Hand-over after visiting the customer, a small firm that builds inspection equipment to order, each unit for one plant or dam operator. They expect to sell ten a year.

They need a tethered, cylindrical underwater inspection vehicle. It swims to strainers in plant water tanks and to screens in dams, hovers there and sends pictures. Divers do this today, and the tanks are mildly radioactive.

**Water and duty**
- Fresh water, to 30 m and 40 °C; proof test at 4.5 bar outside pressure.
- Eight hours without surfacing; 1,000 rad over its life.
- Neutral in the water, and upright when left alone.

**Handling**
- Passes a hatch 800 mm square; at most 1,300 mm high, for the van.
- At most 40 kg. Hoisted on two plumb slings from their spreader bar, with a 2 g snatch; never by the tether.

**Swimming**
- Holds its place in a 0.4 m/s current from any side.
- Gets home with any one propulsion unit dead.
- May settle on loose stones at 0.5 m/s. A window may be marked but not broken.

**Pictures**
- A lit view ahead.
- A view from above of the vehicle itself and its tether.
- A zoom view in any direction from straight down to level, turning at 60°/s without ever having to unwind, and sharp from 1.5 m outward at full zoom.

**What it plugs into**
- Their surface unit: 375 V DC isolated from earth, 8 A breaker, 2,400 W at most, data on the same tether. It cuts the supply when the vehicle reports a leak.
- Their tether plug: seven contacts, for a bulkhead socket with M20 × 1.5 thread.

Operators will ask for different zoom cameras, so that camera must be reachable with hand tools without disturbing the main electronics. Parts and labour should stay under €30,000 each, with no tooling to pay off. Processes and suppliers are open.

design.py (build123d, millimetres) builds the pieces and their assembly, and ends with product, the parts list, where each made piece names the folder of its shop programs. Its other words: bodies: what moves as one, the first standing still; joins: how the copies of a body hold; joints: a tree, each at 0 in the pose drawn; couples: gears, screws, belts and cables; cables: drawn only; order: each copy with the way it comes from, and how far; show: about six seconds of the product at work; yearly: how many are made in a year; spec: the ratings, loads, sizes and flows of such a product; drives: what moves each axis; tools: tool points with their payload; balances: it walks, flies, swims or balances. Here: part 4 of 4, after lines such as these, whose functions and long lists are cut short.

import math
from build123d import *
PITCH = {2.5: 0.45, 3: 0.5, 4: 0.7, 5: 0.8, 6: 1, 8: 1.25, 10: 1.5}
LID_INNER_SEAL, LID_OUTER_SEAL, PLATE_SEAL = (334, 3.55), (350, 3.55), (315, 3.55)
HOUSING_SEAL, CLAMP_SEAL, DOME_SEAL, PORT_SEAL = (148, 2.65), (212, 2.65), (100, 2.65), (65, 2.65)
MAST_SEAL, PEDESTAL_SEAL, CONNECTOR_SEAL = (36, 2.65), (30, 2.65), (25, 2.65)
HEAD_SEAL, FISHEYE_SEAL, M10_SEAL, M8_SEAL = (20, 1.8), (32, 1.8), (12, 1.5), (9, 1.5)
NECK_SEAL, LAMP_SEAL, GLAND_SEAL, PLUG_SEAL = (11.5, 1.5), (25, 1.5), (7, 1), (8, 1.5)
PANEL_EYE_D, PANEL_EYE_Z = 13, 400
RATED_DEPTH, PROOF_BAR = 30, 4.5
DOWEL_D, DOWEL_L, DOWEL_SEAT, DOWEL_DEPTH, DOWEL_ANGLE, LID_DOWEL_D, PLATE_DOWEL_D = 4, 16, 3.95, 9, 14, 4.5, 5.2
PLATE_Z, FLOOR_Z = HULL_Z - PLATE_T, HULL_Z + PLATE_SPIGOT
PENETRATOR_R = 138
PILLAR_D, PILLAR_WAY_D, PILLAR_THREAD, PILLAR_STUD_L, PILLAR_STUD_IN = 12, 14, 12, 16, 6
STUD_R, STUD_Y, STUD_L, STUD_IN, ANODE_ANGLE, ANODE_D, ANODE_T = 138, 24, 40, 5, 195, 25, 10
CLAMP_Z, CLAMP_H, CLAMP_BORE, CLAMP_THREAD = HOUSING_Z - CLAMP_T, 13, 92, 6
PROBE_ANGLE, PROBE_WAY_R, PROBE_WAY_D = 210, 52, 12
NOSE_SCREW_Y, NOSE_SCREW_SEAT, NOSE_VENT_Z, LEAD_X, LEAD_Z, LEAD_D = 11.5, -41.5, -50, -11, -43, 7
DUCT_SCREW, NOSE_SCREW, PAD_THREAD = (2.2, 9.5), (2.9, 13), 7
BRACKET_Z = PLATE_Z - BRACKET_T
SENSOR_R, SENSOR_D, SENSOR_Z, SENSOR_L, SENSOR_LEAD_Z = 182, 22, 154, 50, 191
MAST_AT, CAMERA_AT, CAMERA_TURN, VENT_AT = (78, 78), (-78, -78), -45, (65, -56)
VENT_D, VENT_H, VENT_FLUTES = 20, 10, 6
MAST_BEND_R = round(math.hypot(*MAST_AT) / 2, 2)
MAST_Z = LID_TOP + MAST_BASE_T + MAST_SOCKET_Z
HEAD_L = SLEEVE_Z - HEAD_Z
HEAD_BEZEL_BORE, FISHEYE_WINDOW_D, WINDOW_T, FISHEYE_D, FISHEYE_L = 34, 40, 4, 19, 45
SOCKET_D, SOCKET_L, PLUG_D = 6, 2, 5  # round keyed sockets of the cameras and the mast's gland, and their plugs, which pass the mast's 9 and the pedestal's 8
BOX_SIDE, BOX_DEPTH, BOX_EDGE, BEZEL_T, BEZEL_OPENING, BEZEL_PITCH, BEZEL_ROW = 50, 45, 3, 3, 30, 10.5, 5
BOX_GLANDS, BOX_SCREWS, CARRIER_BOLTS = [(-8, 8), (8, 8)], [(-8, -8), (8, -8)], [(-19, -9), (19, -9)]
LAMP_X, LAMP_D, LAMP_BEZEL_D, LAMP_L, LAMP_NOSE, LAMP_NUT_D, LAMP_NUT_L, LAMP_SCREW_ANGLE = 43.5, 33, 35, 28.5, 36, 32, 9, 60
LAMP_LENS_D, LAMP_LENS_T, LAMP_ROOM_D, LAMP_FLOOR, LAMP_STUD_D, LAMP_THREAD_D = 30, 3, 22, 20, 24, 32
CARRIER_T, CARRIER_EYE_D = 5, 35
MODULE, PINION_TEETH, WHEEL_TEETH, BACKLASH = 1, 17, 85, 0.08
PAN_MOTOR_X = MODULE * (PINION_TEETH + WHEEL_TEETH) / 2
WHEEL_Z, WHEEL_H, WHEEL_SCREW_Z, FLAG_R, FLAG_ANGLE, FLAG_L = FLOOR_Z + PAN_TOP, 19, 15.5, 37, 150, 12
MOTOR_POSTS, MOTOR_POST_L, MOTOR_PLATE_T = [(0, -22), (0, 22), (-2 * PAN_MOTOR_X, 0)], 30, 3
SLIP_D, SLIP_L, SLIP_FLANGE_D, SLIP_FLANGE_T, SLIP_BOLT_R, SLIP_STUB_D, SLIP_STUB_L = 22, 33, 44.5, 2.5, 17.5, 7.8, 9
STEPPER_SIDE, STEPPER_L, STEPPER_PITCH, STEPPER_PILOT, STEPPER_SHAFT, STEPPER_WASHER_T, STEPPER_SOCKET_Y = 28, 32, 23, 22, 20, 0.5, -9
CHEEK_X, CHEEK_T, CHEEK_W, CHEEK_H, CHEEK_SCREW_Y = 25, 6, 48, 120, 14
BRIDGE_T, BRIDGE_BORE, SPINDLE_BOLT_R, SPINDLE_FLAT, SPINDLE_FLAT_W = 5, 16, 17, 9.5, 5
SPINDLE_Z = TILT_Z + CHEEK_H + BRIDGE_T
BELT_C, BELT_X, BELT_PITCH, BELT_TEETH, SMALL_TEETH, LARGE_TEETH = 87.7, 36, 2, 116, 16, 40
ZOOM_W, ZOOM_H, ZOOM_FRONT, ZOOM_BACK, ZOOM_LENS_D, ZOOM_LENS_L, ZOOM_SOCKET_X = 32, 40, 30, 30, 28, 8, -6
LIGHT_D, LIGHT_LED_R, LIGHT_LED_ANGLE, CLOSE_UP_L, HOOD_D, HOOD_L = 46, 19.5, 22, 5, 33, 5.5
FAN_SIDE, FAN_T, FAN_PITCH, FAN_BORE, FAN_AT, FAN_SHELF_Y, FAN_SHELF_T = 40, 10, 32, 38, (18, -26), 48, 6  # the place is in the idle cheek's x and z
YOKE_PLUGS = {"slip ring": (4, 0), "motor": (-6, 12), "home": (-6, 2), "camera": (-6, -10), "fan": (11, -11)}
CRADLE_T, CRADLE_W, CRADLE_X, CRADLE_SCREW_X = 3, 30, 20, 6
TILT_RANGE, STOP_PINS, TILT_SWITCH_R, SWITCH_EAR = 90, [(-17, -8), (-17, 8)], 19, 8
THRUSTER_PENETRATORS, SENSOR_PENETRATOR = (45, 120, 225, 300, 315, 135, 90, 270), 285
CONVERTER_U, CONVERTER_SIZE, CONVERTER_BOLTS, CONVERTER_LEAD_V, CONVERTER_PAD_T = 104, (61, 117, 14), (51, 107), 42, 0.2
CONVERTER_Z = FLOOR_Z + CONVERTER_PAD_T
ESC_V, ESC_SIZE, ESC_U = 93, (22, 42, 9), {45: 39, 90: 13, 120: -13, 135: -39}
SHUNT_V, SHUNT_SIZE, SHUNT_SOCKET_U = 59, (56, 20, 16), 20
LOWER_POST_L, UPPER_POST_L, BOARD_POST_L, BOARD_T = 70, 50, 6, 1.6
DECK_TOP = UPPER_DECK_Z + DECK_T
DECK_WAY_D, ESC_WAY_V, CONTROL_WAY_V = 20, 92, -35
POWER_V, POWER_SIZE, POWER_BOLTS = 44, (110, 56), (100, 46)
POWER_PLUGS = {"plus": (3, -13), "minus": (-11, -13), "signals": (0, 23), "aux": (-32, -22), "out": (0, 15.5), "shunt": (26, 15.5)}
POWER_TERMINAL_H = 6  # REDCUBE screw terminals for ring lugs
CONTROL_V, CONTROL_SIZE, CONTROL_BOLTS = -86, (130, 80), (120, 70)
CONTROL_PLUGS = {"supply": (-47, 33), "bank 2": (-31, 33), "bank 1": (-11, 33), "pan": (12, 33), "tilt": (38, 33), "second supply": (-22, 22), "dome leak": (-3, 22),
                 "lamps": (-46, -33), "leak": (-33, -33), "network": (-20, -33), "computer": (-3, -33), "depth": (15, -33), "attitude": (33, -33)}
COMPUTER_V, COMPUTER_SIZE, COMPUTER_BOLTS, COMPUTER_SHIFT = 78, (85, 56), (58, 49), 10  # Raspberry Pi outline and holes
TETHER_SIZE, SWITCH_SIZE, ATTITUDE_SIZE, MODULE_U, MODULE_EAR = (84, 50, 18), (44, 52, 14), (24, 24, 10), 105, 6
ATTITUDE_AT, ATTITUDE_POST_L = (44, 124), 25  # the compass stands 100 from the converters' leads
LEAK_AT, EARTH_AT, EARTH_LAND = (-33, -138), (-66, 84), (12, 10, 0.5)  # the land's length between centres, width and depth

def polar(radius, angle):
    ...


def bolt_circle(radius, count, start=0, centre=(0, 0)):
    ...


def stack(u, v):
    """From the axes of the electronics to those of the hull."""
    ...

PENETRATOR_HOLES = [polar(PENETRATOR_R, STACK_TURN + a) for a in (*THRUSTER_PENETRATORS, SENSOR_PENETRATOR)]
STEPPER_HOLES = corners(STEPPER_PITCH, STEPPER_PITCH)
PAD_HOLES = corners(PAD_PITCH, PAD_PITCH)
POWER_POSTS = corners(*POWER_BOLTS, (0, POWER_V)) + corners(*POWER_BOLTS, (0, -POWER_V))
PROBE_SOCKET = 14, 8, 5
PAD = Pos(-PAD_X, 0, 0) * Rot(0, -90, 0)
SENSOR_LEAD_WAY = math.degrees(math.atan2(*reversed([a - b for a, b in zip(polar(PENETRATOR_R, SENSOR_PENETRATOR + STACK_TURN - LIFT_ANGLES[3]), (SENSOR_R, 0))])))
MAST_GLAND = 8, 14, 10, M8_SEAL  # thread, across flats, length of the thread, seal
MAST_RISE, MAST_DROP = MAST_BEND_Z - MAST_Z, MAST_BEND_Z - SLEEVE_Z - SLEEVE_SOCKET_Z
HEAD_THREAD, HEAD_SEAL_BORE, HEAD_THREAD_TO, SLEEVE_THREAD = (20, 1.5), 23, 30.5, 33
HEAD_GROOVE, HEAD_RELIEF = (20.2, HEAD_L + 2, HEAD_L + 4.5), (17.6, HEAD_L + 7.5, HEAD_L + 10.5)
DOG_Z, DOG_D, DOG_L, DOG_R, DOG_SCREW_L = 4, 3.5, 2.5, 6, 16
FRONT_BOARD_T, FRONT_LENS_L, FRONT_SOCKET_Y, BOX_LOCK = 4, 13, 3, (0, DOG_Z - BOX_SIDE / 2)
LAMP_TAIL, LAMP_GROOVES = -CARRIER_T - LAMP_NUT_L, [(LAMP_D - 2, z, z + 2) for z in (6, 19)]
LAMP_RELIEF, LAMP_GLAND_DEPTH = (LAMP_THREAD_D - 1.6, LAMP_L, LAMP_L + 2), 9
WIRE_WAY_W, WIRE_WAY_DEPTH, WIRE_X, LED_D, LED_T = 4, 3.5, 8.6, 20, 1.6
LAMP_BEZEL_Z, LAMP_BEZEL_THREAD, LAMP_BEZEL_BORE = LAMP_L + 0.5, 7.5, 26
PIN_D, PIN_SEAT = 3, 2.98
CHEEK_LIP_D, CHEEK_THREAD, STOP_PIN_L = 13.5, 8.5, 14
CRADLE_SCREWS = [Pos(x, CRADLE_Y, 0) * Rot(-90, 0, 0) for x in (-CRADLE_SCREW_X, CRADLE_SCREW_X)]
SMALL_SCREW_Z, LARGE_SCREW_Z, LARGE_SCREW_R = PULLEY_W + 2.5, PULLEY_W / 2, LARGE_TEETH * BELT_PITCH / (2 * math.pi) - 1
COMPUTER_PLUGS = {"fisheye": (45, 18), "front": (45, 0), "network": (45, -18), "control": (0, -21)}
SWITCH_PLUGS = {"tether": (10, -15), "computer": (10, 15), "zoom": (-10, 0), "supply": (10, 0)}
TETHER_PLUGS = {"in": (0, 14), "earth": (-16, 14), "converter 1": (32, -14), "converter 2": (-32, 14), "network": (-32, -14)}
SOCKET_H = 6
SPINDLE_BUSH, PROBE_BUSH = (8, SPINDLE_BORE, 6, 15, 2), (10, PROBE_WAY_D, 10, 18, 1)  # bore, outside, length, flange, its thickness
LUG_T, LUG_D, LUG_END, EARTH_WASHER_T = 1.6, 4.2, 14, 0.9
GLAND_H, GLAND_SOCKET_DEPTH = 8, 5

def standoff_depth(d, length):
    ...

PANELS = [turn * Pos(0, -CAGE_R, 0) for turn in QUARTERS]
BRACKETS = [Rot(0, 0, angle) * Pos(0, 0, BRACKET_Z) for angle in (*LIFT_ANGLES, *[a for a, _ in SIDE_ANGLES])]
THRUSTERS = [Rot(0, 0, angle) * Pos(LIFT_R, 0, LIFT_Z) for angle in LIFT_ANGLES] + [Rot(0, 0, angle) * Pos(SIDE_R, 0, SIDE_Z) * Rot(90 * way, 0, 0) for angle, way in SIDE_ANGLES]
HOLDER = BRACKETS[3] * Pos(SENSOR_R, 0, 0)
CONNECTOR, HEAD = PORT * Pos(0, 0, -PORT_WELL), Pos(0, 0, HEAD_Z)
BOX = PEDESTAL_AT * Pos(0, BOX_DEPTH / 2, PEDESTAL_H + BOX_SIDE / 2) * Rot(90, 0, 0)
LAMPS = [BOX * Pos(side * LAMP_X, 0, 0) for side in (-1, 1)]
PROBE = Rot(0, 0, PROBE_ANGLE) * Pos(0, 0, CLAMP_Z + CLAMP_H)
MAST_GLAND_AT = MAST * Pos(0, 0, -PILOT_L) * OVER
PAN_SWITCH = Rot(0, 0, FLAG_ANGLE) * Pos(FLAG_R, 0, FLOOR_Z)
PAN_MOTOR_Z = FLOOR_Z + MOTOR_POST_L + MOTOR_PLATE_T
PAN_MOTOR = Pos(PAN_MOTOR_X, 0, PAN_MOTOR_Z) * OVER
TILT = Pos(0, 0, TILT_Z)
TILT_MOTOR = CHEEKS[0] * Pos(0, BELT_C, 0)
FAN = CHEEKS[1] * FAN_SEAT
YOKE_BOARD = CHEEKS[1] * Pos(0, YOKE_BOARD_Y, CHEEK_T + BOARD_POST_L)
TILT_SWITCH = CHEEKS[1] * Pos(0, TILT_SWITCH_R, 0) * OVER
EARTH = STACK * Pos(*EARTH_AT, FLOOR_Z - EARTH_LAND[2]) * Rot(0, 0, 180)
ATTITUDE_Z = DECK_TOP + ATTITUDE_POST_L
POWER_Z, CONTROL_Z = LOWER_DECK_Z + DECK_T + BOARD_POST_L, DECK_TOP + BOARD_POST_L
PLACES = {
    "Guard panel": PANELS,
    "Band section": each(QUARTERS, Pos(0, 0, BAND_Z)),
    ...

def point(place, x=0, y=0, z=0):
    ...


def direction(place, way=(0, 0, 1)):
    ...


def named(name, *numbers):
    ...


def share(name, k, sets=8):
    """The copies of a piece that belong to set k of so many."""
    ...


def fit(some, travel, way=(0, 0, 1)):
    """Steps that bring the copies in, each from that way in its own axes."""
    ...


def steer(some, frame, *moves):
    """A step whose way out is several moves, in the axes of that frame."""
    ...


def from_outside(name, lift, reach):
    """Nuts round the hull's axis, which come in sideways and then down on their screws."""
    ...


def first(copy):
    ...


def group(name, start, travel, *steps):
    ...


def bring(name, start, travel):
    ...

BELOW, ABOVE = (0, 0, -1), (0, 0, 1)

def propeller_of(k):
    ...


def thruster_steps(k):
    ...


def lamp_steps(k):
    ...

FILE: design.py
TILT_CAMERA_STEPS = group("cradle", None, 0, first("Camera cradle-1"), fit(["Zoom camera-1", "Ring light-1"], 50, (0, -1, 0)), fit("Cradle screw", 10),
                          fit("Close-up lens", 8, BELOW), fit("Lens hood", 8, BELOW), fit("Camera sink", 10), fit("Drive trunnion", 5), fit("Idle trunnion", 5), fit("Trunnion screw", 35))
YOKE_STEPS = group(
    "yoke", None, 0, TILT_CAMERA_STEPS, [{"put": ["@cradle"]}],
    group("drive side", (1, 0, 0), 60, first("Drive cheek-1"), fit(["Tilt outer ring-1", "Tilt inner ring-1"], 8, BELOW), fit("Stop pin", 16),
          group("tilt motor", (-1, 0, 0), 30, [{"put": ["Stepper body-2", "Stepper shaft-2"]}], fit("Small pulley", 20), fit(["Pinion screw-2"], 8)),
          fit(share("Stepper washer", 1, 2), 20), fit(share("Stepper screw", 1, 2), 20)),
    group("idle side", (-1, 0, 0), 70, first("Idle cheek-1"), fit(["Tilt outer ring-2", "Tilt inner ring-2"], 8, BELOW), fit("Home switch", 8), fit(["Switch screw-2"], 10),
          fit("Fan holder", 10, BELOW), fit("Fan holder screw", 12), fit("Fan", 15), fit("Fan screw", 20), fit("Yoke post", 10), fit("Yoke board", 10), fit("Yoke board screw", 10)),
    group("spindle", ABOVE, 20, first("Pan spindle-1"), fit(["Spindle liner-2"], 8), fit("Yoke bridge", 10, BELOW), fit("Bridge screw", 12)),
    fit("Cheek screw", 14), fit("Large pulley", 20), fit("Pulley screw", 12),
    [{"put": ["Belt-1"], "in_place": "wound"}])  # the belt is endless: it is slipped on with the large pulley while the motor is slid in
PLATE_STEPS = [
    *first("Bottom plate-1"), *fit("Penetrator seal", 5), *fit("Penetrator", 25), *fit("Penetrator nut", 15), *fit("Probe bush", 12),
    *group("pan bearings", ABOVE, 40, first("Pan housing-1"), fit(["Pan outer ring-1", "Pan inner ring-1"], 10, BELOW), fit(["Pan outer ring-2", "Pan inner ring-2"], 10)),
    *fit("Pan housing screw", 15), *fit("Pan switch", 12), *fit(["Switch screw-1"], 10), *YOKE_STEPS, *bring("yoke", BELOW, 70),
    *group("wheel", ABOVE, 25, first("Pan wheel-1"), fit("Pan flag", 14)), *fit("Wheel screw", 12), *fit("Circlip", 6), *fit(["Spindle liner-1"], 12), *fit("Motor post", 10),
    *group("pan motor", ABOVE, 30, first("Motor plate-1"), fit(["Stepper body-1", "Stepper shaft-1"], 25, BELOW),
           fit(share("Stepper washer", 0, 2), 20), fit(share("Stepper screw", 0, 2), 20), fit("Pan pinion", 16, BELOW), fit(["Pinion screw-1"], 8)),
    *fit("Motor plate screw", 12), *fit(["Slip ring stator-1", "Slip ring rotor-1"], 15), *fit("Slip ring screw", 10),
    # The slip ring's leads are now plugged into the yoke board, and the head is run before it is shut in
    *fit("Housing seal", 5), *fit("Lower housing", 205, BELOW), *fit("Housing screw", 20), *fit("Clamp seal", 5),
    *group("window", BELOW, 75, first("Clamp ring-1"), fit("Dome seal", 10), fit("Dome", 10, BELOW), fit("Dome ring", 65, BELOW), fit("Dome screw", 10), fit("Dome probe", 15)),
    *fit("Clamp screw", 28), *from_outside("Clamp nut", 12, 80)]
STACK_STEPS = [
    *fit("Converter pad", 25), *fit("Converter", 25), *fit("Converter screw", 24), *fit("Shunt regulator", 25),
    *fit("Speed controller", 20), *fit("Leak probe", 20), *fit("Earth lug", 10), *fit("Earth washer", 10), *fit("Earth screw", 12),
    *fit("Lower post", 10), *fit("Lower deck", 10), *fit(share("Grommet", 0, 2), 8), *fit("Upper post", 12),
    *fit(named("Board post")[:len(POWER_POSTS)], 10), *fit("Power board", 50), *fit(named("Board screw")[:len(POWER_POSTS)], 10),
    *fit("Upper deck", 10), *fit(share("Grommet", 1, 2), 8), *fit("Deck screw", 12), *fit(share("Board post", 2, 3), 10), *fit("Control board", 10), *fit(share("Board screw", 2, 3), 10),
    *fit("Computer post", 10), *fit("Computer", 10), *fit("Computer screw", 10), *fit("Sensor post", 10),
    *fit(["Tether module-1", "Ethernet switch-1", "Attitude sensor-1"], 30), *fit("Module screw", 10),
    *fit("Pillar stud", 10), *fit("Pillar", 140), *fit("Pillar cap", 10), *fit("Pillar screw", 20)]
MAST_STEPS = group(  # the head is screwed home empty; the fisheye is then plugged in, turned to look forward and glued
    "mast", ABOVE, 20,
    group("mast weldment", None, 0, first("Mast tube-1"), fit("Mast foot", 20, BELOW), fit("Mast sleeve", 20, BELOW)), [{"put": ["@mast weldment"]}],
    group("mast head", BELOW, 35, first("Mast head-1"), fit("Head seal", 30)), group("fisheye", BELOW, 60, first("Fisheye sleeve-1"), fit("Fisheye camera", 45)),
    fit("Fisheye seal", 8), fit("Fisheye window", 8, BELOW), fit("Mast bezel", 8, BELOW), fit("Head screw", 20), from_outside("Head nut", 10, 40))
CAMERA_STEPS = group(
    "lid camera", ABOVE, 45, first("Camera housing-1"), fit("Camera holder", 45), fit("Front camera", 35), fit("Camera screw", 35), fit("Window seal", 8), fit("Camera window", 8),
    fit("Camera bezel", 8), fit("Bezel screw", 12), fit(named("Gland seal", 3, 4), 5, BELOW), fit(named("Lamp gland", 3, 4), 10), fit("Lamp carrier", 12, BELOW), fit("Carrier screw", 15), lamp_steps(0), lamp_steps(1),
    fit("Lamp nut", 15, BELOW), fit("Lamp screw", 8), fit(named("Gland seal", 1, 2), 5, BELOW), fit(named("Lamp gland", 1, 2), 10))
LID_STEPS = group(
    "lid", ABOVE, 20, first("Lid-1"), fit("Lid insert M4", 12), fit("Lid insert M5", 12), fit("Port seal", 5), fit("Port ring", 30), fit("Port screw", 14),
    fit("Connector seal", 20, BELOW), group("connector", ABOVE, 40, [{"put": ["Connector shell-1", "Connector insert-1", *named("Connector contact")]}]),
    fit("Vent seal", 5, BELOW), fit("Vent body", 30), fit("Plug seal", 8, BELOW), fit("Vent plug", 15),
    fit("Pedestal seal", 5), fit("Camera pedestal", 10), fit("Pedestal screw", 20), fit("Neck seal", 8), CAMERA_STEPS, fit("Dog screw", 20), fit(["Mast seal-1"], 5),
    group("mast bulkhead", ABOVE, 20, first("Mast base-1"), fit("Mast gland seal", 5, BELOW), fit("Mast gland", 14)), fit(["Mast seal-2"], 5), MAST_STEPS, fit("Mast screw", 40),
    fit("Lid inner seal", 12, BELOW))
# Machine screws without a lock nut or lock washer, and the mast head, go in with a thread locker that doesn't craze acrylic.
# The trim studs are sealed into their holes, and stainless goes on aluminium with barrier paste; only the anode sits on bare metal.
# Thruster and sensor cables are potted and wired to the bottom plate before the barrel goes on, and their units lie by it until their step
ORDER = [
    *PLATE_STEPS, *STACK_STEPS, *fit("Plate seal", 215),
    *group("barrel", ABOVE, 215, first("Barrel-1"), fit("Barrel insert", 12), fit("Dowel", 12)), *fit("Plate screw", 20),
    *fit("Lid outer seal", 8), *LID_STEPS, {"put": ["Rim ring-1"], "from": ABOVE, "travel": 740},
    *fit("Top ring half", 200, (0.7071, 0.7071, 0)), *fit("Rim screw", 35), *fit("Eye bolt", 35), *fit("Rim nut", 12),
    *[step for k in range(8) for step in thruster_steps(k) + bring(f"thruster {k + 1}", direction(BRACKETS[k], (1, 0, 0)), 60)], *fit("Bracket screw", 25),
    *group("depth sensor", BELOW, 30, first("Sensor holder-1"), fit("Depth sensor", 25, BELOW)), *fit("Holder screw", 12),
    *fit("Anode", 10), *fit("Trim stud", 10, BELOW), *fit(share("Trim washer", 0, 2), 38),
    *[step for weight in named("Trim weight") for step in fit([weight], STUD_L - STUD_IN, BELOW)], *fit(share("Trim washer", 1, 2), 38), *fit("Trim nut", 38),
    *fit("Guard panel", 45, (0, -1, 0)), *fit("Arm screw", 16),
    *[step for k in range(8) for step in steer(share("Arm nut", k), PANELS[k // 2], (0, 0, -12), ((-50, 50)[k % 2], 0, 0))],
    *[step for k in range(4) for step in steer(share("Band section", k, 4), PANELS[k], (-45, 45, 0), (0, 0, -60))], *fit("Band screw", 16),
    *[step for k in range(4) for step in steer(share("Band nut", k, 4), PANELS[k], (0, 45, 0), (0, 0, -60))]]


def cable(d, finish, route, bodies=(), hanging=0):
    """A cable along straight runs with bends of just over three diameters; bodies: what carries the first legs, if not the hull.
    A hanging cable swings wider: its bends begin up to that far before each corner."""
    route, radius = [Vector(*corner) for corner in route], 3.2 * d
    ways = [(b - a).normalized() for a, b in zip(route, route[1:])]
    setback = [0, *(radius * math.tan(math.radians(a.get_angle(b)) / 2) for a, b in zip(ways, ways[1:])), 0]
    for k in range(1, len(ways)):
        setback[k] = max(setback[k], min(hanging, (route[k] - route[k - 1]).length / 2, (route[k + 1] - route[k]).length / 2))
    through = []
    for k, way in enumerate(ways):
        start, end = route[k] + way * setback[k], route[k + 1] - way * setback[k + 1]
        straight = (end - start).dot(way)
        for spot in [start, end] if straight > 2 else [start if k == 0 else end if k == len(ways) - 1 else (start + end) / 2]:
            through.append([bodies[k] if k < len(bodies) else "hull", [round(v, 2) for v in spot], [round(v, 4) + 0 for v in way]])
    return {"d": d, "finish": finish, "through": through}


def twisted_pair(d, finishes, route, turns=2, bend=23):
    """Two leads laid round each other along a route that lies in one plane, so that their fields cancel."""
    line, steps = FilletPolyline(*route, radius=bend).wire(), 6 * turns
    across = (Vector(route[1]) - Vector(route[0])).cross(Vector(route[2]) - Vector(route[1])).normalized()

    def lead(along, side):
        a, b = polar(side * (d / 2 + 0.1), 360 * turns * along)
        return line @ along + across.cross(line % along) * a + across * b

    def through(along, side):
        way = (lead(min(1, along + 0.001), side) - lead(max(0, along - 0.001), side)).normalized()
        return ["hull", [round(v, 2) for v in lead(along, side)], [round(v, 4) + 0 for v in way]]

    return [{"d": d, "finish": finish, "through": [through(k / steps, side) for k in range(steps + 1)]} for finish, side in zip(finishes, (1, -1))]


def inside(*route):
    return [(*stack(u, v), z) for u, v, z in route]


def hop(start, end, top):
    """Up from one socket, across at that height and down into another."""
    return [start, (*start[:2], top), (*end[:2], top), end]


PLUG_Z = CONTROL_Z + BOARD_T + 8
POWER_PLUG_Z = POWER_Z + BOARD_T + 10


def control_plug(name, shift=0):
    return CONTROL_PLUGS[name][0] + shift, CONTROL_V + CONTROL_PLUGS[name][1], PLUG_Z


def power_plug(name, side):
    return side * POWER_PLUGS[name][0], side * (POWER_V + POWER_PLUGS[name][1]), POWER_PLUG_Z


def computer_plug(name):
    return COMPUTER_PLUGS[name][0], COMPUTER_V + COMPUTER_PLUGS[name][1], CONTROL_Z + BOARD_T + SOCKET_H


def switch_plug(name):
    return SWITCH_PLUGS[name][0] - MODULE_U, SWITCH_PLUGS[name][1], DECK_TOP + SWITCH_SIZE[2] + SOCKET_H


def tether_plug(name):
    return *TETHER_PLUGS[name], DECK_TOP + TETHER_SIZE[2] + SOCKET_H


def to_control(name, z, shift=0):
    """From under the upper deck at that height, through its window, to a plug of the control board."""
    plug = control_plug(name, shift)
    return inside((plug[0], CONTROL_WAY_V, z), (plug[0], CONTROL_WAY_V, PLUG_Z + 12), (*plug[:2], PLUG_Z + 12), plug)


def thruster_cables(k):
    at, foot, hole = THRUSTERS[k], BRACKETS[k] * Pos(0, 0, -BRACKET_Z), PENETRATOR_HOLES[k]
    across = (foot.inverse() * Pos(*hole)).position.Y
    start, low = point(at, LEAD_X - LEAD_D / 2, 0, LEAD_Z), 174
    if k < 4:
        side = math.copysign(1, across)
        outside = [start, point(foot, 194, 0, start[2]), point(foot, 186, side * 48, 262), point(foot, 178, side * 56, low)]
    else:
        hanging = point(at, LEAD_X - 34, 0, LEAD_Z)
        outside = [start, point(at, LEAD_X - 30, 0, LEAD_Z), (*hanging[:2], low)]
    bank, angle = (1, -1)[THRUSTER_PENETRATORS[k] > 180], THRUSTER_PENETRATORS[k] % 180
    u, top = bank * ESC_U[angle], FLOOR_Z + ESC_SIZE[2] + SOCKET_H
    plug = u, bank * (POWER_V + POWER_PLUGS["out"][1])
    return [cable(6, "black rubber", [*outside, (*hole, low), (*hole, PLATE_Z + 20)], hanging=34),
            cable(4, "blue plastic", hop((*hole, PLATE_Z + 20), (*stack(u, bank * (ESC_V + 13)), top), 276 + angle / 9)),
            cable(4, "red plastic", inside((u, bank * (ESC_V - 13), top), (u, bank * (ESC_V - 13), 270), (u, bank * ESC_WAY_V, 300), (u, bank * ESC_WAY_V, 350), (*plug, 350), (*plug, POWER_PLUG_Z)))]


def supply_leads(side, start, level=355, parting_u=34):
    """From a converter's terminals as a twisted pair; over the power board they part, and each comes down to the upright barrel of its ring lug."""
    ends = [(*power_plug(pole, side)[:2], POWER_Z + BOARD_T + POWER_TERMINAL_H) for pole in ("plus", "minus")]
    parting = side * parting_u, ends[0][1]
    pair = twisted_pair(5, ("red plastic", "black plastic"), inside(start, (*start[:2], level), (*parting, level)))
    for lead, end in zip(pair, ends):
        z = lead["through"][-1][1][2]
        lead["through"] += cable(lead["d"], lead["finish"], inside((*parting, z), (*end[:2], z), end))["through"][1:]
    return pair


def bank_cables(number, side):
    u, v, top = side * CONVERTER_U, side * CONVERTER_LEAD_V, CONVERTER_Z + CONVERTER_SIZE[2] + SOCKET_H
    signals, plug, shunt = power_plug("signals", side), power_plug("shunt", side), (side * SHUNT_SOCKET_U, side * SHUNT_V)
    return [cable(5, "orange plastic", inside(*hop(tether_plug(f"converter {number}"), (u, -v, top), 410))),
            *supply_leads(side, (u, v, top)),
            cable(4, "red plastic", inside((*shunt, FLOOR_Z + SHUNT_SIZE[2] + SOCKET_H), (*shunt, 278), (plug[0], side * ESC_WAY_V, 300), (plug[0], side * ESC_WAY_V, 350), (*plug[:2], 350), plug)),
            cable(3, "grey plastic", inside(signals, (*signals[:2], 346 + 3 * side)) + to_control(f"bank {number}", 346 + 3 * side))]


def down_pedestal(x, y, z, low):
    """From that place in the camera's room, through the pedestal and the lid."""
    top = point(BOX, x, y, z)
    return [top, (*top[:2], low)]


def lamp_cables(k):
    """Two cores run unbroken from the LED's terminal, under its board and down the pedestal to the control board. Their jacket is potted in the gland at each end of the loop."""
    (x, y), tail, under = BOX_GLANDS[k], LAMP_TAIL - 22, LAMP_FLOOR - WIRE_WAY_DEPTH + 1.1
    crest = point(BOX, math.copysign(34, x), 18, tail - 14)
    jacket = cable(3.5, "black rubber", [point(LAMPS[k], z=LAMP_TAIL - 6), point(LAMPS[k], z=tail), crest, point(BOX, x, y, tail + 8), point(BOX, x, y, -6)], hanging=13)

    def core(finish, side):
        plug, level = control_plug("lamps", -2 * side), 407 + 2.6 * k + side
        lamp = [point(LAMPS[k], along, side, z) for along, z in ((WIRE_X, LAMP_FLOOR + LED_T), (WIRE_X, under), (0, under), (0, LAMP_TAIL))]
        loop = [[body, [u, v, round(z + side, 2)], way] for body, (u, v, z), way in jacket["through"]]
        feed = cable(1.2, finish, [point(BOX, x, y + side), point(BOX, x, y + side, FEED_Z), *down_pedestal(math.copysign(1.3, x) + side, 0, FEED_Z, level),
                                   *inside((-40, -60, level), (20, -90, level), (*plug[:2], level), plug)])
        return {**feed, "through": cable(1.2, finish, lamp)["through"] + loop + feed["through"]}

    return jacket, core("red plastic", 0.65), core("black plastic", -0.65)


def mast_cables():
    """One lead from the fisheye down the mast to the gland's upper socket, and one from its lower socket to the computer."""
    mast = PLACES["Mast tube"][0]
    arch = [["hull", point(mast, MAST_BEND_R + x, 0, MAST_RISE + z), direction(mast, (-z / MAST_BEND_R, 0, x / MAST_BEND_R))] for x, z in bolt_circle(MAST_BEND_R, 12)[:7]]
    plug = inside(computer_plug("fisheye"))[0]
    upper = cable(3.5, "black rubber", [(*MAST_AT, MAST_Z), point(MAST_GLAND_AT, z=GLAND_SOCKET_DEPTH - MAST_GLAND[2])])
    return ({**upper, "through": [["hull", point(HEAD, z=WINDOW_T + 1 + FISHEYE_L + SOCKET_L / 2), ABOVE], *arch, *upper["through"]]},
            cable(3.5, "black rubber", [point(MAST_GLAND_AT, z=GLAND_H - GLAND_SOCKET_DEPTH), (*MAST_AT, 414), *inside((122, -24, 414), (62, -44, 414)), (*plug[:2], 414), plug]))


def yoke_lead(name, shift=0):
    """From a plug of the yoke board round the nearer edge of the idle cheek, into the yoke."""
    (x, y), top = YOKE_PLUGS[name], BOARD_T + 8
    edge = math.copysign(CHEEK_W / 2 + 9, x)
    return [point(YOKE_BOARD, *corner) for corner in ((x, y + shift, top), (x, y + shift, top + 10), (edge, y + shift, top + 3), (edge, y + shift, -18))]


def on_yoke(d, finish, route, bodies=()):
    return cable(d, finish, route, (*bodies, *["pan"] * len(route)))


def by_slip_ring(d, finish, shift, place, upper):
    """A lead from the yoke board up the spindle to the slip ring's rotor, and its other half from the stator to the hull's electronics."""
    below = [*yoke_lead("slip ring", shift), (-14, -12, ROTOR_LEAD_Z), (*place, ROTOR_LEAD_Z), (*place, PAN_MOTOR_Z - SLIP_STUB_L)]
    return on_yoke(d, finish, below), cable(d, finish, [(*place, PAN_MOTOR_Z + SLIP_L), (*place, upper[0][2]), *upper])


def stepper_cables(phase):
    """One twisted pair for that winding of the tilt motor, and one to the pan motor's."""
    side, finish, pin = 2.2 * phase - 1.1, ("red plastic", "blue plastic")[phase], 5 * phase - 6
    pan = [(PAN_MOTOR_X + side, 3 - STEPPER_SOCKET_Y, PAN_LEAD_Z), (PAN_MOTOR_X + side, 22, PAN_LEAD_Z), (PAN_MOTOR_X + side, 22, 350)]
    return *by_slip_ring(2, finish, 11 - 4 * phase, ((2.4, 0.9), (0.7, 2.4))[phase], to_control("tilt", 342, pin)), cable(2, finish, pan + to_control("pan", 350, pin))

def yoke_cables(side):
    """From the yoke board: the pair of one winding of the tilt motor, the home switch's supply pair or its signal, and one lead of the fan."""
    motor = [point(TILT_MOTOR, 1.5 * side, STEPPER_SOCKET_Y, -STEPPER_L - out) for out in (3, 12 + 1.5 * side)]
    home = [point(TILT_SWITCH, x, y, 2 + side) for x, y in ((-4, 0), (-13, 0), (-13, -55))]
    fan = [point(FAN, FAN_SIDE / 2 + x, side, z) for x, z in ((0, FAN_T / 2), (6, FAN_T / 2), (6, 26))]
    leads = ((2, "blue plastic", motor, "motor", 2), (1.5, "grey plastic", home, "home", 1), (1.2, "black plastic", fan, "fan", 1))
    return [on_yoke(d, "red plastic" if side > 0 else finish, route + yoke_lead(plug, side * shift)[::-1]) for d, finish, route, plug, shift in leads]


def rim_cable(name, start):
    """From the bottom plate through the windows of both decks to the control board."""
    return cable(3, "grey plastic", inside(*hop(start, control_plug(name), PLUG_Z + 14)))


SENSOR_HOLE = PENETRATOR_HOLES[-1]
SENSOR_LEAD = HOLDER * Rot(0, 0, SENSOR_LEAD_WAY)
PAN_LEAD_Z, FEED_Z, USB_Z = PAN_MOTOR_Z + STEPPER_L + 1.7, BOX_DEPTH / 2 - 2, BOX_DEPTH / 2 + 1.5
ROTOR_LEAD_Z = SPINDLE_Z - BRIDGE_T - 11
CAMERA_LOOP = [point(TILT, ZOOM_SOCKET_X, 0, ZOOM_BACK + SOCKET_L / 2), (ZOOM_SOCKET_X, 0, 112), (ZOOM_SOCKET_X, 52, 112), (ZOOM_SOCKET_X, 52, 140), *yoke_lead("camera")[::-1]]
PROBE_LEAD = [point(PROBE, r, 0, z - CLAMP_Z - CLAMP_H) for r, z in ((CLAMP_BORE / 2 - 0.5 + PROBE_SOCKET[0], 96.5), (96, 96.5), (96, 137), (76, 208), (PROBE_WAY_R, 208), (PROBE_WAY_R, 346))]
# Rails:
#   375 V DC, 7 A, isolated from earth: from the surface unit by the tether connector to the tether module (10 A fuse, filter, modem). The surface unit has an 8 A breaker and an
#   insulation monitor; these, the stop button, either leak probe and a lost link open its contactor, which cuts all drives.
#   Earth: the tether's earth core and the connector's shell share the plug of the tether module; from there a green and yellow wire goes to its own screw, on a bare land of the bottom plate.
#   24 V, 50 A, twice: a converter feeds each power board by leads of 6 mm2, with ring lugs and lock washers on two 85 A screw terminals (M4 plus, M5 minus),
#   and the board feeds four speed controllers by 15 A fuses and XT30 plugs. A thruster takes 8.6 A at its rated torque;
#   its controller is set to limit it to 10 A. So a bank takes 43 A at most with the control board, and the tether 5.8 A, or up to 6.4 A with 5.5 ohm of its own.
#   Braking: a converter takes no current back, and four rotors hold 4.7 J. The pulses ramp over 0.2 s or more, so the water takes that; after a step, each bank's shunt regulator does,
#   by a fused XT30 outlet of the power board. It takes up to 39 A at 26.4 V, against at most 32 A from four controllers at their limit. That is under the converter's trip (29 V),
#   the regulators (32 V), and the controllers, stepper drivers and capacitors (35 V or more); a suppressor diode on the power board catches the first edge.
#   24 V, 3 A: from both power boards by 4 A fuses and a diode each to the control board, so that either keeps it alive; for the two stepper drivers (0.67 A a phase) and the lamp switch (two lamps, 0.3 A each).
#   12 V, 1.1 A and 5 V, 1.5 A: from the control board, for the Ethernet switch with the zoom camera, its light and its fan, and for the computer with the other two cameras; the sensors share the microcontroller's 5 V.
# Drives and sensors:
#   Thruster 1 to 8: cable, penetrator and phase leads to its speed controller; its pulse comes from the control board by the bank's signal cable and the power lead, a twisted pair.
#   Pan and tilt steppers and their home switches: plugs "pan" and "tilt" of the control board. All that turns with the yoke goes through the slip ring, so pan has no end.
#   Its rotor's leads end at the yoke board, into which tilt motor, home switch, zoom camera and fan are plugged; the zoom camera's lead bends in a free loop as it tilts. No axis has a brake.
#   Depth sensor and attitude sensor: I2C plugs of the control board; leak probes on the plate and in the dome: side by side on its analogue input. The controller dives no deeper than the rated depth,
#   and its watchdog stops the pulses when the link drops. Its serial line reaches the computer's 3.3 V pins through level shifters.
# Plugs of the control board are alike only where their pin-outs are. JST XH: supplies 2 ways, network 3, computer 4, banks 5, pan and tilt 7; PH: leak probes 2, I2C sensors 4; VH: lamps 2.
# All cables from the lid end in plugs and lie in loops, so that it lifts 150 before they are unplugged.
# Through the bores: the cameras' round plugs go first, and the dome probe's (7.4 over its corners) passes its bush of 10. The slip ring's 13 leads go down the spindle with their
# crimped contacts loose, and these click into their housing below. Lamp, thruster and sensor cables go through their glands with bare ends, are potted, and get their plugs after that.
# The tether's grip is shackled to the eye of the guard panel at +x, on the outside of the cage and 280 from the mast. Its pull turns that side toward it and the mast away.
# Its slack tail is tied along that arm, and comes flat over the lid to an angled plug, 30 past the mast's foot; neither mast nor connector takes any pull.
# The vehicle is never lifted by the tether: it is hoisted on two plumb slings from a spreader bar to the eye bolts, which pass 160 from the mast and its head.
CABLES = [
    *[lead for k in range(8) for lead in thruster_cables(k)], *bank_cables(1, 1), *bank_cables(2, -1), *lamp_cables(0), *lamp_cables(1), *mast_cables(),
    cable(5, "orange plastic", [point(CONNECTOR, z=-17), *inside((0, 0, 412), (-60, -40, 412), (-85, 40, 412), (*tether_plug("in")[:2], 412), tether_plug("in"))]),
    cable(2.5, "#8fb82a plastic", [*inside(tether_plug("earth"), (*tether_plug("earth")[:2], 406), (-46, EARTH_AT[1], 406)), point(EARTH, 26, 0, 406 - FLOOR_Z), point(EARTH, 26, 0, LUG_D / 2), point(EARTH, LUG_END - 2, 0, LUG_D / 2)]),
    cable(3.5, "black rubber", down_pedestal(0, FRONT_SOCKET_Y, USB_Z, 417) + inside((-122, 50, 417), (-40, 122, 417), (*computer_plug("front")[:2], 417), computer_plug("front"))),
    *[cable(2.5, "red plastic", inside(power_plug("aux", side), (*power_plug("aux", side)[:2], 354)) + to_control(name, 354)) for name, side in (("supply", 1), ("second supply", -1))],
    cable(3, "red plastic", inside(*hop(control_plug("network"), switch_plug("supply"), 400))),
    cable(3, "grey plastic", inside(*hop(control_plug("computer"), computer_plug("control"), 398))),
    cable(3, "grey plastic", inside(*hop(control_plug("attitude"), (*ATTITUDE_AT, ATTITUDE_Z + ATTITUDE_SIZE[2] + SOCKET_H), 420))),
    cable(3.5, "light blue plastic", inside(*hop(tether_plug("network"), switch_plug("tether"), 404))),
    cable(3.5, "light blue plastic", inside(*hop(computer_plug("network"), switch_plug("computer"), 402))),
    cable(4, "black rubber", [point(SENSOR_LEAD, SENSOR_D / 2, 0, SENSOR_LEAD_Z - BRACKET_Z), (*SENSOR_HOLE, SENSOR_LEAD_Z), (*SENSOR_HOLE, PLATE_Z + 20)]),
    rim_cable("depth", (*polar(PENETRATOR_R, SENSOR_PENETRATOR), PLATE_Z + 20)),
    rim_cable("leak", (*LEAK_AT, FLOOR_Z + 5)),
    cable(3, "grey plastic", PROBE_LEAD + to_control("dome leak", 346)),
    on_yoke(2.5, "light blue plastic", CAMERA_LOOP, ["tilt"]),
    *yoke_cables(1), *yoke_cables(-1),
    *by_slip_ring(2.5, "light blue plastic", -7, (-1.9, 0),
                  inside((-CONVERTER_U, -CONVERTER_LEAD_V, 340), (-CONVERTER_U, -CONVERTER_LEAD_V, 402), (*switch_plug("zoom")[:2], 402), switch_plug("zoom"))),
    *[lead for phase in (0, 1) for lead in stepper_cables(phase)],
    *by_slip_ring(2, "grey plastic", 2, (1, -2), to_control("tilt", 338, 5)),
    cable(3, "grey plastic", [point(PAN_SWITCH, 6, 0, 2), point(PAN_SWITCH, 21, 0, 2), point(PAN_SWITCH, 21, 0, 34), *inside((-40, 0, 300), (-40, 0, 357))] + to_control("pan", 357, 5)),
]

STAINLESS, ACETAL, ALUMINIUM, SHEET_ALUMINIUM = "stainless steel 316", "acetal (POM)", "aluminium 6061-T6", "aluminium 5052-H32"
STEEL_LOOK, CREAM, SILVER, DARK, BLACK = "stainless steel", "#efe9cd plastic", "aluminium", "#453b2c hard anodised", "black plastic"


def thread(male, d, start, end, pitch=None):
    return {"male": male, "d": d, "pitch": pitch or PITCH[d], "from": list(start), "to": list(end)}


def axial(male, d, low, high, pitch=None):
    return thread(male, d, (0, 0, low), (0, 0, high), pitch)


def made(name, material, finish, **more):
    return {name: {"folder": name.lower().replace(" ", "_"), "material": material, "finish": finish, **more}}


def bought(name, what, material, finish, grams, **more):
    return {name: {"bought": what, "material": material, "finish": finish, "grams": grams, **more}}


def standard(what, *names, finish=STEEL_LOOK, material=STAINLESS):
    return {name: {"bought": what, "material": material, "finish": finish} for name in names}


def o_ring(seal, *names):
    return standard(f"ORING {seal[0]}x{seal[1]}", *names, finish="black rubber", material="rubber EPDM")


def bush(name, sizes, grams):
    return bought(name, "flanged plain bush {} x {} x {}, flange {}, plastic".format(*sizes), "filled pa6 with solid lubricant", "dark grey plastic", grams)


def standoff(name, d, length, stud, grams, metal="brass"):
    return bought(name, f"male-female hexagon standoff M{d} x {length} + {stud}, {metal}", metal, metal, grams,
                  threads=[axial(True, d, 0, -stud), axial(False, d, length, length - standoff_depth(d, length))])


THRUSTER = "ducted thruster, 100 mm, 40 N, with potted cable and flooded brushless outrunner motor 2820, 24 V 210 W, 0.4 N m at 3300 rpm"
ZOOM_CAMERA = "10x zoom block camera with LED ring light and hood, full HD, Ethernet, 12 V 10 W, to 60 C"
SLIP_RING = "capsule slip ring, 22 mm, 18 ways of 2 A, for 100 Mbit Ethernet"
STEPPER = "NEMA stepper motor 11, 28 x 32, D shaft 5, 0.06 N m, 0.67 A"
TETHER_SOCKET = "wet-mate bulkhead connector, 7 contacts, earthed shell, 600 V 10 A, M20 x 1.5"
PIECES = {
    **made("Guard panel", STAINLESS, STEEL_LOOK), **made("Band section", STAINLESS, STEEL_LOOK), **made("Top ring half", STAINLESS, STEEL_LOOK), **made("Rim ring", STAINLESS, STEEL_LOOK),
    **made("Barrel", ACETAL, CREAM), **made("Lid", ACETAL, CREAM), **made("Bottom plate", ALUMINIUM, SILVER),
    **made("Lower housing", ALUMINIUM, DARK), **made("Clamp ring", ALUMINIUM, "#6b604c hard anodised"), **made("Dome ring", SHEET_ALUMINIUM, DARK), **made("Trim weight", STAINLESS, STEEL_LOOK),
    **made("Lift bracket", SHEET_ALUMINIUM, DARK), **made("Side bracket", SHEET_ALUMINIUM, DARK), **made("Thruster shim", SHEET_ALUMINIUM, DARK),
    **made("Pillar", ALUMINIUM, SILVER), **made("Pillar cap", ALUMINIUM, SILVER), **made("Sensor holder", "PA12", "white plastic"),
    **made("Port ring", ALUMINIUM, SILVER), **made("Mast base", STAINLESS, STEEL_LOOK), **made("Mast foot", STAINLESS, STEEL_LOOK), **made("Mast tube", STAINLESS, STEEL_LOOK),
    **made("Mast sleeve", STAINLESS, STEEL_LOOK, threads=[axial(False, HEAD_THREAD[0], 8, SLEEVE_THREAD, HEAD_THREAD[1])]),
    **made("Mast head", ALUMINIUM, SILVER, threads=[axial(True, HEAD_THREAD[0], HEAD_RELIEF[2], HEAD_L + HEAD_THREAD_TO, HEAD_THREAD[1])]),
    **made("Mast bezel", ALUMINIUM, SILVER), **made("Fisheye window", "acrylic", "clear"), **made("Fisheye sleeve", "PA12", BLACK),
    **made("Camera pedestal", ALUMINIUM, SILVER), **made("Camera housing", ALUMINIUM, SILVER),
    **made("Camera holder", "PA12", BLACK), **made("Camera window", "acrylic", "clear"), **made("Camera bezel", STAINLESS, STEEL_LOOK), **made("Lamp carrier", SHEET_ALUMINIUM, "black anodised"),
    **made("Lamp body", ALUMINIUM, "black anodised", threads=[axial(True, LAMP_THREAD_D, LAMP_RELIEF[2], LAMP_NOSE, 1), axial(True, LAMP_STUD_D, LAMP_TAIL, -CARRIER_T + 1, 1)]),
    **made("Lamp bezel", ALUMINIUM, "black anodised", threads=[axial(False, LAMP_THREAD_D, 0, LAMP_BEZEL_THREAD, 1)]),
    **made("Lamp nut", ALUMINIUM, "black anodised", threads=[axial(False, LAMP_STUD_D, 0, LAMP_NUT_L, 1)]), **made("Lamp lens", "acrylic", "clear"),
    **made("Pan housing", ALUMINIUM, SILVER), **made("Pan spindle", STAINLESS, STEEL_LOOK), **made("Pan wheel", ALUMINIUM, SILVER), **made("Pan pinion", "brass C360", "brass"),
    **made("Motor plate", SHEET_ALUMINIUM, SILVER), **made("Yoke bridge", SHEET_ALUMINIUM, SILVER), **made("Drive cheek", ALUMINIUM, SILVER), **made("Idle cheek", ALUMINIUM, SILVER),
    **made("Camera cradle", SHEET_ALUMINIUM, SILVER), **made("Drive trunnion", STAINLESS, STEEL_LOOK), **made("Idle trunnion", STAINLESS, STEEL_LOOK),
    **made("Lower deck", SHEET_ALUMINIUM, SILVER), **made("Upper deck", SHEET_ALUMINIUM, SILVER), **made("Fan holder", "PA12", BLACK),
    **made("Power board", "FR4", "green plastic"), **made("Control board", "FR4", "green plastic"), **made("Yoke board", "FR4", "green plastic"),
    **bought("Duct", THRUSTER, "PC", BLACK, 136, threads=[thread(False, 3, point(PAD, x, y), point(PAD, x, y, -PAD_THREAD)) for x, y in PAD_HOLES]),
    **bought("Motor base", THRUSTER, "PC", BLACK, 22), **bought("Nose cone", THRUSTER, "PC", BLACK, 28),
    **bought("Duct screw", THRUSTER, STAINLESS, STEEL_LOOK, 0.4), **bought("Nose screw", THRUSTER, STAINLESS, STEEL_LOOK, 0.9),
    **bought("Right propeller", THRUSTER, "PC", "#1f4fb8 plastic", 14), **bought("Left propeller", THRUSTER, "PC", "#1f4fb8 plastic", 14),
    **bought("Thruster stator", THRUSTER, "laminated steel, copper and epoxy", "copper", 75), **bought("Thruster rotor", THRUSTER, STAINLESS, STEEL_LOOK, 70),
    **bought("Dome", "optical dome port, hard-coated polycarbonate, 96 x 3, flange 116, impact class IK10, for 100 m", "PC", "clear", 84),
    **bought("Anode", "sacrificial anode for fresh water, magnesium, 25 x 10, with stud M4", "magnesium", "grey paint", 9, threads=[axial(True, 4, 0, -STUD_IN)]),
    **bush("Spindle liner", SPINDLE_BUSH, 0.7), **bush("Probe bush", PROBE_BUSH, 0.7),
    **bought("Slip ring stator", SLIP_RING, "PBT", BLACK, 22), **bought("Slip ring rotor", SLIP_RING, "PBT", BLACK, 8),
    **bought("Stepper body", STEPPER, "laminated steel", "black paint", 106, threads=[thread(False, 2.5, (x, y, 0), (x, y, -3)) for x, y in STEPPER_HOLES]),
    **bought("Stepper shaft", STEPPER, "stainless steel 303", "ground steel", 6),
    **bought("Small pulley", "timing pulley GT2, 16 teeth, 6 mm belt, bore 5, one set screw", "aluminium 6061", SILVER, 3.3, threads=[thread(False, 3, (2.5, 0, SMALL_SCREW_Z), (6.5, 0, SMALL_SCREW_Z))]),
    **bought("Large pulley", "timing pulley GT2, 40 teeth, 6 mm belt, bore 8, no hub, one set screw", "aluminium 6061", SILVER, 10.5,
             threads=[thread(False, 3, (4, 0, LARGE_SCREW_Z), (round(LARGE_SCREW_R, 1), 0, LARGE_SCREW_Z))]),
    **bought("Belt", f"timing belt round-tooth 2 mm, 6 wide, endless, {BELT_PITCH * BELT_TEETH} long, {BELT_TEETH} teeth", "rubber", "black rubber", 1.7, flexible=True),
    **bought("Circlip", "shaft circlip DIN 471 20 x 1.2, groove 19 x 1.3", "spring steel", "blackened spring steel", 1.3, flexible=True),
    **bought("Pan switch", "slotted optical switch, 5 mm gap, 5 V", "PBT", BLACK, 1), **bought("Home switch", "reflective optical switch, 5 V", "PBT", BLACK, 1),
    **bought("Zoom camera", ZOOM_CAMERA, "aluminium and glass", "dark grey paint", 160,
             threads=[thread(False, 3, point(at, z=-CRADLE_T), point(at, z=-CRADLE_T - 6)) for at in CRADLE_SCREWS]),
    **bought("Ring light", ZOOM_CAMERA, "aluminium", "dark grey paint", 22), **bought("Lens hood", ZOOM_CAMERA, "PC", BLACK, 1.2),
    **bought("Close-up lens", "achromatic close-up lens, +7 dioptres, 25 mm, in its ring", "glass", "clear", 8),
    **bought("Camera sink", "heat sink 28 x 40 x 12, 8 fins, with heat-conducting adhesive", "aluminium 6063", "black anodised", 15),
    **bought("Fan", "axial fan 40 x 10, ball bearings, 12 V 1 W, 16 m3/h", "PBT", BLACK, 15),
    **bought("Front camera", "USB board camera, full HD, 5 V 1 W", "FR4 and glass", "#b8901c plastic", 14),
    **bought("Fisheye camera", "USB fisheye camera, 19 mm barrel, 5 V 1 W", "aluminium and glass", "black paint", 24),
    **bought("LED", "white LED on a 20 mm aluminium board with its current regulator, 24 V 7 W", "aluminium", "#f2e27a plastic", 2),
    **bought("Reflector", "LED reflector, 22 mm, 40 degrees", "PC", "chrome", 1.5),
    **bought("Lamp gland", "potted cable gland M6 for 3.5 mm cable", STAINLESS, "black paint", 4.5, threads=[axial(True, 6, 0, -7)]),
    **bought("Mast gland", "potted feed-through gland M8, 4 contacts for USB, a keyed 5 mm socket at each end, 10 bar", STAINLESS, STEEL_LOOK, 9, threads=[axial(True, MAST_GLAND[0], 0, -MAST_GLAND[2])]),
    **bought("Dog screw", "hexagon socket screw with dog point, DIN 915, M5 x 16, stainless A4", STAINLESS, STEEL_LOOK, 2, threads=[axial(True, 5, 0, DOG_L - DOG_SCREW_L)]),
    **bought("Penetrator", "potted cable penetrator M10 for 6 mm cable, hard anodised", "aluminium 6061", DARK, 7, threads=[axial(True, 10, -4, -20)]),
    **bought("Vent body", "vacuum test vent M10", "aluminium 6061", "#b81c18 paint", 10, threads=[axial(True, 10, 0, -24), axial(False, 6, VENT_H - 3, -4)]),
    **bought("Vent plug", "vent plug M6", "aluminium 6061", "dark grey paint", 2, threads=[axial(True, 6, 0, -8)]),
    **bought("Connector shell", TETHER_SOCKET, STAINLESS, STEEL_LOOK, 70, threads=[axial(True, 20, 0, -17, 1.5)]),
    **bought("Connector insert", TETHER_SOCKET, "epoxy", "#b8300f plastic", 10), **bought("Connector contact", TETHER_SOCKET, "brass", "#f0a81e paint", 2),
    **bought("Eye bolt", "eye bolt M5 x 30, 40 kg, stainless A4", STAINLESS, STEEL_LOOK, 20, threads=[axial(True, 5, 0, -30)]),
    **bought("Depth sensor", "submersible pressure and temperature sensor, 0 to 4 bar, I2C, 5 V", "acetal", BLACK, 35),
    **bought("Converter", "full-brick isolated DC-DC converter, 375 V to 24 V, 1200 W, with terminals", "aluminium", "black paint", 270),
    **bought("Converter pad", "phase-change thermal pad for a full brick, 0.2 mm, 4 W/mK", "thermal wax on foil", "grey plastic", 3),
    **bought("Shunt regulator", "shunt regulator with its braking resistor in an aluminium case, 26.4 V, 0.68 ohm, 39 A peak, 20 W mean", "aluminium", "black anodised", 40),
    **bought("Speed controller", "sensorless brushless speed controller, reversing, with current limit and ramp, 35 V 30 A", "aluminium and FR4", "#2456a8 plastic", 22),
    **bought("Tether module", "tether input module: 10 A fuse, filter and power-line modem, 400 V DC", "aluminium", "grey paint", 130),
    **bought("Ethernet switch", "Ethernet switch, 4 ports, with 12 V passed to one, 12 V 1 W", "aluminium", "dark grey paint", 50),
    **bought("Computer", "single-board computer with heat sink, 5 V 5 W", "FR4", "green plastic", 60),
    **bought("Attitude sensor", "inertial attitude sensor, 9 axes, I2C, 5 V", "aluminium", "orange paint", 15),
    **bought("Grommet", "tapered push-in grommet for a 20 mm hole in 3 mm sheet, bore 15", "rubber EPDM", "black rubber", 1.5),
    **bought("Earth lug", "bare ring terminal 2.5 mm2, M4", "copper, tinned", "tin", 1.2),
    **bought("Earth washer", "spring lock washer M4, DIN 127 B, 4.1 x 7.6 x 0.9", "zinc steel", "zinc steel", 0.2),
    **bought("Leak probe", "leak probe, self-adhesive", "FR4", "blue plastic", 1), **bought("Dome probe", "leak probe, self-adhesive sensing tape with socket", "PET", "blue plastic", 5),
    **standoff("Motor post", 3, MOTOR_POST_L, 6, 6.5), **standoff("Sensor post", 3, ATTITUDE_POST_L, 6, 5.5),
    **standoff("Board post", 3, BOARD_POST_L, 6, 1.4), **standoff("Yoke post", 3, BOARD_POST_L, 6, 1.4), **standoff("Computer post", 2.5, BOARD_POST_L, 6, 1.1),
    **standoff("Lower post", 4, LOWER_POST_L, 6, 8, "aluminium"), **standoff("Upper post", 4, UPPER_POST_L, 8, 6, "aluminium"),
    **standard("ISO7380 M5x14", "Arm screw"),
    **standard("ISO7380 M5x16", "Band screw"),
    **standard("ISO7040 M5", "Arm nut", "Band nut", "Rim nut", "Clamp nut"),
    **standard("ISO4762 M5x35", "Mast screw"),
    **standard("ISO4762 M5x30", "Rim screw"),
    **standard("ISO4762 M5x25", "Clamp screw"),
    **standard("ISO4762 M5x16", "Plate screw", "Housing screw"),
    **standard(f"ROD M4x{STUD_L}", "Trim stud"),
    **standard("ISO10511 M4", "Trim nut"),
    **standard("NYLON M4", "Trim washer", finish="white plastic", material="PA6"),
    **standard("ISO4762 M5x20", "Bracket screw"),
    **standard("ISO4762 M4x10", "Port screw"),
    **standard("ISO7380 M4x16", "Pedestal screw"),
    **standard("ISO7380 M4x12", "Pan housing screw", "Carrier screw"),
    **standard("ISO7380 M4x8", "Holder screw"),
    **standard("ISO4762 M4x8", "Deck screw", "Earth screw"),
    **standard("ISO4762 M3x20", "Converter screw"),
    **standard("ISO4762 M3x12", "Lift pad screw", "Cheek screw"),
    **standard("ISO4762 M3x10", "Side pad screw", "Bridge screw"),
    **standard("ISO4762 M3x14", "Head screw"),
    **standard("ISO4762 M3x8", "Motor plate screw"),
    **standard("ISO7380 M3x8", "Bezel screw", "Cradle screw", "Fan holder screw"),
    **standard("ISO7380 M3x6", "Switch screw", "Yoke board screw", "Board screw", "Module screw", "Slip ring screw"),
    **standard("ISO7380 M3x5", "Trunnion screw"),
    **standard("ISO10642 M4x16", "Pillar screw"),
    **standard("ISO10642 M3x8", "Dome screw"),
    **standard("ISO4762 M2.5x6", "Stepper screw"),
    **standard("ISO4762 M2.5x5", "Computer screw"),
    **standard("ISO7089 M2.5", "Stepper washer"),
    **standard("TAPPING 2.9x16", "Fan screw"),
    **standard("TAPPING 2.2x13", "Camera screw"),
    **standard("ISO4026 M3x4", "Pinion screw", "Lamp screw"),
    **standard("ISO4026 M4x6", "Wheel screw"),
    **standard("ISO4026 M3x6", "Pulley screw"),
    **standard(f"ISO4026 M4x{PILLAR_STUD_L}", "Pillar stud"),
    **standard("ISO10511 M3", "Head nut"),
    **standard("ISO4035 M10", "Penetrator nut"),
    **standard(f"ISO2338 {PIN_D}x{STOP_PIN_L}", "Stop pin"),
    **standard(f"ISO2338 {PIN_D}x{FLAG_L}", "Pan flag"),
    **standard(f"ISO2338 {DOWEL_D}x{DOWEL_L}", "Dowel"),
    **standard("INSERT M4x8", "Lid insert M4", finish="brass", material="brass"),
    **standard("INSERT M5x10", "Barrel insert", "Lid insert M5", finish="brass", material="brass"),
    **o_ring(LID_INNER_SEAL, "Lid inner seal"),
    **o_ring(LID_OUTER_SEAL, "Lid outer seal"),
    **o_ring(PLATE_SEAL, "Plate seal"),
    **o_ring(HOUSING_SEAL, "Housing seal"),
    **o_ring(CLAMP_SEAL, "Clamp seal"),
    **o_ring(DOME_SEAL, "Dome seal"),
    **o_ring(PORT_SEAL, "Port seal"),
    **o_ring(MAST_SEAL, "Mast seal"),
    **o_ring(PEDESTAL_SEAL, "Pedestal seal"),
    **o_ring(CONNECTOR_SEAL, "Connector seal"),
    **o_ring(HEAD_SEAL, "Head seal"),
    **o_ring(FISHEYE_SEAL, "Fisheye seal"),
    **o_ring(M10_SEAL, "Penetrator seal", "Vent seal"),
    **o_ring(M8_SEAL, "Mast gland seal"),
    **o_ring(NECK_SEAL, "Neck seal"),
    **o_ring(LAMP_SEAL, "Lamp seal"),
    **o_ring(GLAND_SEAL, "Gland seal"),
    **o_ring(PLUG_SEAL, "Plug seal"),
    **bought("Window seal", "O-ring 34 x 1.5, EPDM, laid in a square groove", "rubber EPDM", "black rubber", 0.25),
    **standard("BEARING 6804", "Pan outer ring", "Pan inner ring", material="bearing steel 100Cr6", finish="steel"),
    **standard("BEARING 688", "Tilt outer ring", "Tilt inner ring", material="bearing steel 100Cr6", finish="steel"),
}


def pairs(some, others, kind):
    """Joins of copies to one other copy, or one to one."""
    others = [others] * len(some) if isinstance(others, str) else others
    return [[a, b, kind] for a, b in zip(some, others)]


THRUSTER_NAMES = [f"{kind} thruster {n}" for kind in ("lift", "side") for n in range(1, 5)]
X_AXIS = [1, 0, 0]


def show_step(seconds, lift=0, side=(0, 0, 0, 0), **camera):
    return {"move": {**dict(zip(THRUSTER_NAMES, (lift, -lift, lift, -lift, *side))), **camera}, "seconds": seconds, "steady": True}


product = {
    "name": "Underwater inspection vehicle",
    "yearly": 10,
    "pieces": PIECES,
    "bodies": {
        "hull": ["Barrel-1"],
        **{name + " rotor": [*share("Thruster rotor", k), propeller_of(k)] for k, name in enumerate(THRUSTER_NAMES)},
        "pan": ["Pan spindle-1", *named("Pan inner ring"), "Pan wheel-1", "Pan flag-1", "Wheel screw-1", "Circlip-1", *named("Spindle liner"), "Slip ring rotor-1", "Yoke bridge-1", *named("Bridge screw"),
                *named("Cheek screw"), "Drive cheek-1", "Idle cheek-1", *named("Tilt outer ring"), *named("Stop pin"), "Stepper body-2", *share("Stepper washer", 1, 2), *share("Stepper screw", 1, 2),
                "Home switch-1", "Switch screw-2", "Belt-1", "Fan holder-1", *named("Fan holder screw"), "Fan-1", *named("Fan screw"), *named("Yoke post"), "Yoke board-1", *named("Yoke board screw")],
        "pan rotor": ["Stepper shaft-1", "Pan pinion-1", "Pinion screw-1"],
        "tilt": ["Camera cradle-1", "Zoom camera-1", "Ring light-1", "Close-up lens-1", "Lens hood-1", "Camera sink-1", *named("Cradle screw"), "Drive trunnion-1", "Idle trunnion-1", *named("Trunnion screw"),
                 *named("Tilt inner ring"), "Large pulley-1", "Pulley screw-1"],
        "tilt rotor": ["Stepper shaft-2", "Small pulley-1", "Pinion screw-2"],
    },
    "joins": [
        ["Mast tube-1", "Mast foot-1", "weld"], ["Mast tube-1", "Mast sleeve-1", "weld"],  # TIG, all round
        # The inserts are melted in with a hot iron and hold by their knurls
        *pairs(named("Barrel insert"), "Barrel-1", "press"), *pairs(named("Lid insert M4") + named("Lid insert M5"), "Lid-1", "press"),
        *pairs(named("Dowel"), "Barrel-1", "press"),
        ["Slip ring rotor-1", "Spindle liner-1", "glue"], ["Depth sensor-1", "Sensor holder-1", "glue"], ["Fisheye camera-1", "Fisheye sleeve-1", "glue"], ["Fisheye sleeve-1", "Mast head-1", "glue"],  # silicone, which lets go for service
        ["Camera holder-1", "Camera housing-1", "glue"], ["Leak probe-1", "Bottom plate-1", "glue"], ["Dome probe-1", "Clamp ring-1", "glue"],
        ["Close-up lens-1", "Zoom camera-1", "glue"], ["Lens hood-1", "Close-up lens-1", "glue"],  # at their rims
        # Heat-conducting adhesive
        *pairs(named("LED"), named("Lamp body"), "glue"), *pairs(["Ring light-1", "Camera sink-1"], "Zoom camera-1", "glue"),
        *pairs(named("Speed controller") + named("Shunt regulator"), "Bottom plate-1", "glue"),
        *pairs(named("Pan outer ring"), "Pan housing-1", "press"), *pairs(named("Tilt outer ring"), ["Drive cheek-1", "Idle cheek-1"], "press"),
        *pairs(named("Pan inner ring"), "Pan spindle-1", "glue"), *pairs(named("Tilt inner ring"), ["Drive trunnion-1", "Idle trunnion-1"], "glue"),  # medium retaining compound
        *pairs(named("Stop pin"), "Drive cheek-1", "press"), ["Pan flag-1", "Pan wheel-1", "press"], *pairs(named("Spindle liner"), "Pan spindle-1", "press"), ["Probe bush-1", "Bottom plate-1", "press"],
    ],
    "joints": [
        *[{"name": name, "type": "hinge", "on": "hull", "moves": name + " rotor", "at": point(at), "axis": direction(at)} for name, at in zip(THRUSTER_NAMES, THRUSTERS)],
        {"name": "pan", "type": "hinge", "on": "hull", "moves": "pan", "at": [0, 0, FLOOR_Z], "axis": ABOVE},
        {"name": "pan motor", "type": "hinge", "on": "hull", "moves": "pan rotor", "at": point(PAN_MOTOR), "axis": ABOVE},
        # From straight down to level, either way
        {"name": "tilt", "type": "hinge", "on": "pan", "moves": "tilt", "at": point(TILT), "axis": X_AXIS, "range": [-TILT_RANGE, TILT_RANGE]},
        {"name": "tilt motor", "type": "hinge", "on": "pan", "moves": "tilt rotor", "at": point(TILT_MOTOR), "axis": X_AXIS},
    ],
    "couples": [
        {"follows": "pan motor", "drive": "pan", "ratio": -WHEEL_TEETH / PINION_TEETH, "between": ["Pan pinion-1", "Pan wheel-1"]},
        {"follows": "tilt motor", "drive": "tilt", "between": ["Small pulley-1", "Large pulley-1"], "belt": "Belt-1"},
    ],
    "drives": [
        *[{"joint": name, "by": [f"Thruster stator-{k + 1}", f"Thruster rotor-{k + 1}"], "rated": 0.4, "peak": 0.45, "speed": 3300 * 6} for k, name in enumerate(THRUSTER_NAMES)],
        {"joint": "pan", "by": ["Stepper body-1", "Stepper shaft-1"], "rated": 0.13, "peak": 0.27, "speed": 60},
        {"joint": "tilt", "by": ["Stepper body-2", "Stepper shaft-2"], "rated": 0.07, "peak": 0.14, "speed": 60},
    ],
    "tools": [{"on": "Zoom camera-1", "at": point(TILT, z=-ZOOM_FRONT - CLOSE_UP_L), "payload_kg": 0}],  # it carries nothing but its cameras
    "balances": True,  # it swims
    "cables": CABLES,
    "order": ORDER,
    "show": [
        {"light": True, "seconds": 0.4},
        show_step(1.2, -720),
        show_step(1.2, -1080, (-720, -720, -720, -720), tilt=-70),
        show_step(1.6, -1440, (-1440, 0, 0, -1440), pan=180, tilt=-85),
        show_step(2, -1800, (-1800, 360, 360, -1800), pan=-30, tilt=50),
        show_step(0.9, -1080, (-1800, 360, 360, -1800), pan=0, tilt=0),
    ],
    "spec": {
        "grams": 32900,
        "size": [696, 696, 1158], "volts": 375, "watts": 2170, "ip": 68, "depth_m": RATED_DEPTH,
        "loads": [*[{"on": f"Duct-{k + 1}", "newtons": 40, "way": direction(THRUSTERS[k], BELOW)} for k in (0, 4)],  # full thrust
                  *[{"on": copy, "newtons": 330, "way": ABOVE} for copy in named("Eye bolt")],  # hoisted with a snatch of 2 g
                  {"on": "Guard panel-2", "newtons": 160, "way": [0.7071, 0, 0.7071], "at": point(PANELS[1], z=PANEL_EYE_Z + PANEL_EYE_D / 2)},  # full thrust against the tether
                  *[{"in": copy, "bar": PROOF_BAR} for copy in ("Barrel-1", "Lower housing-1")]],  # the proof pressure, which acts from outside
    },
}
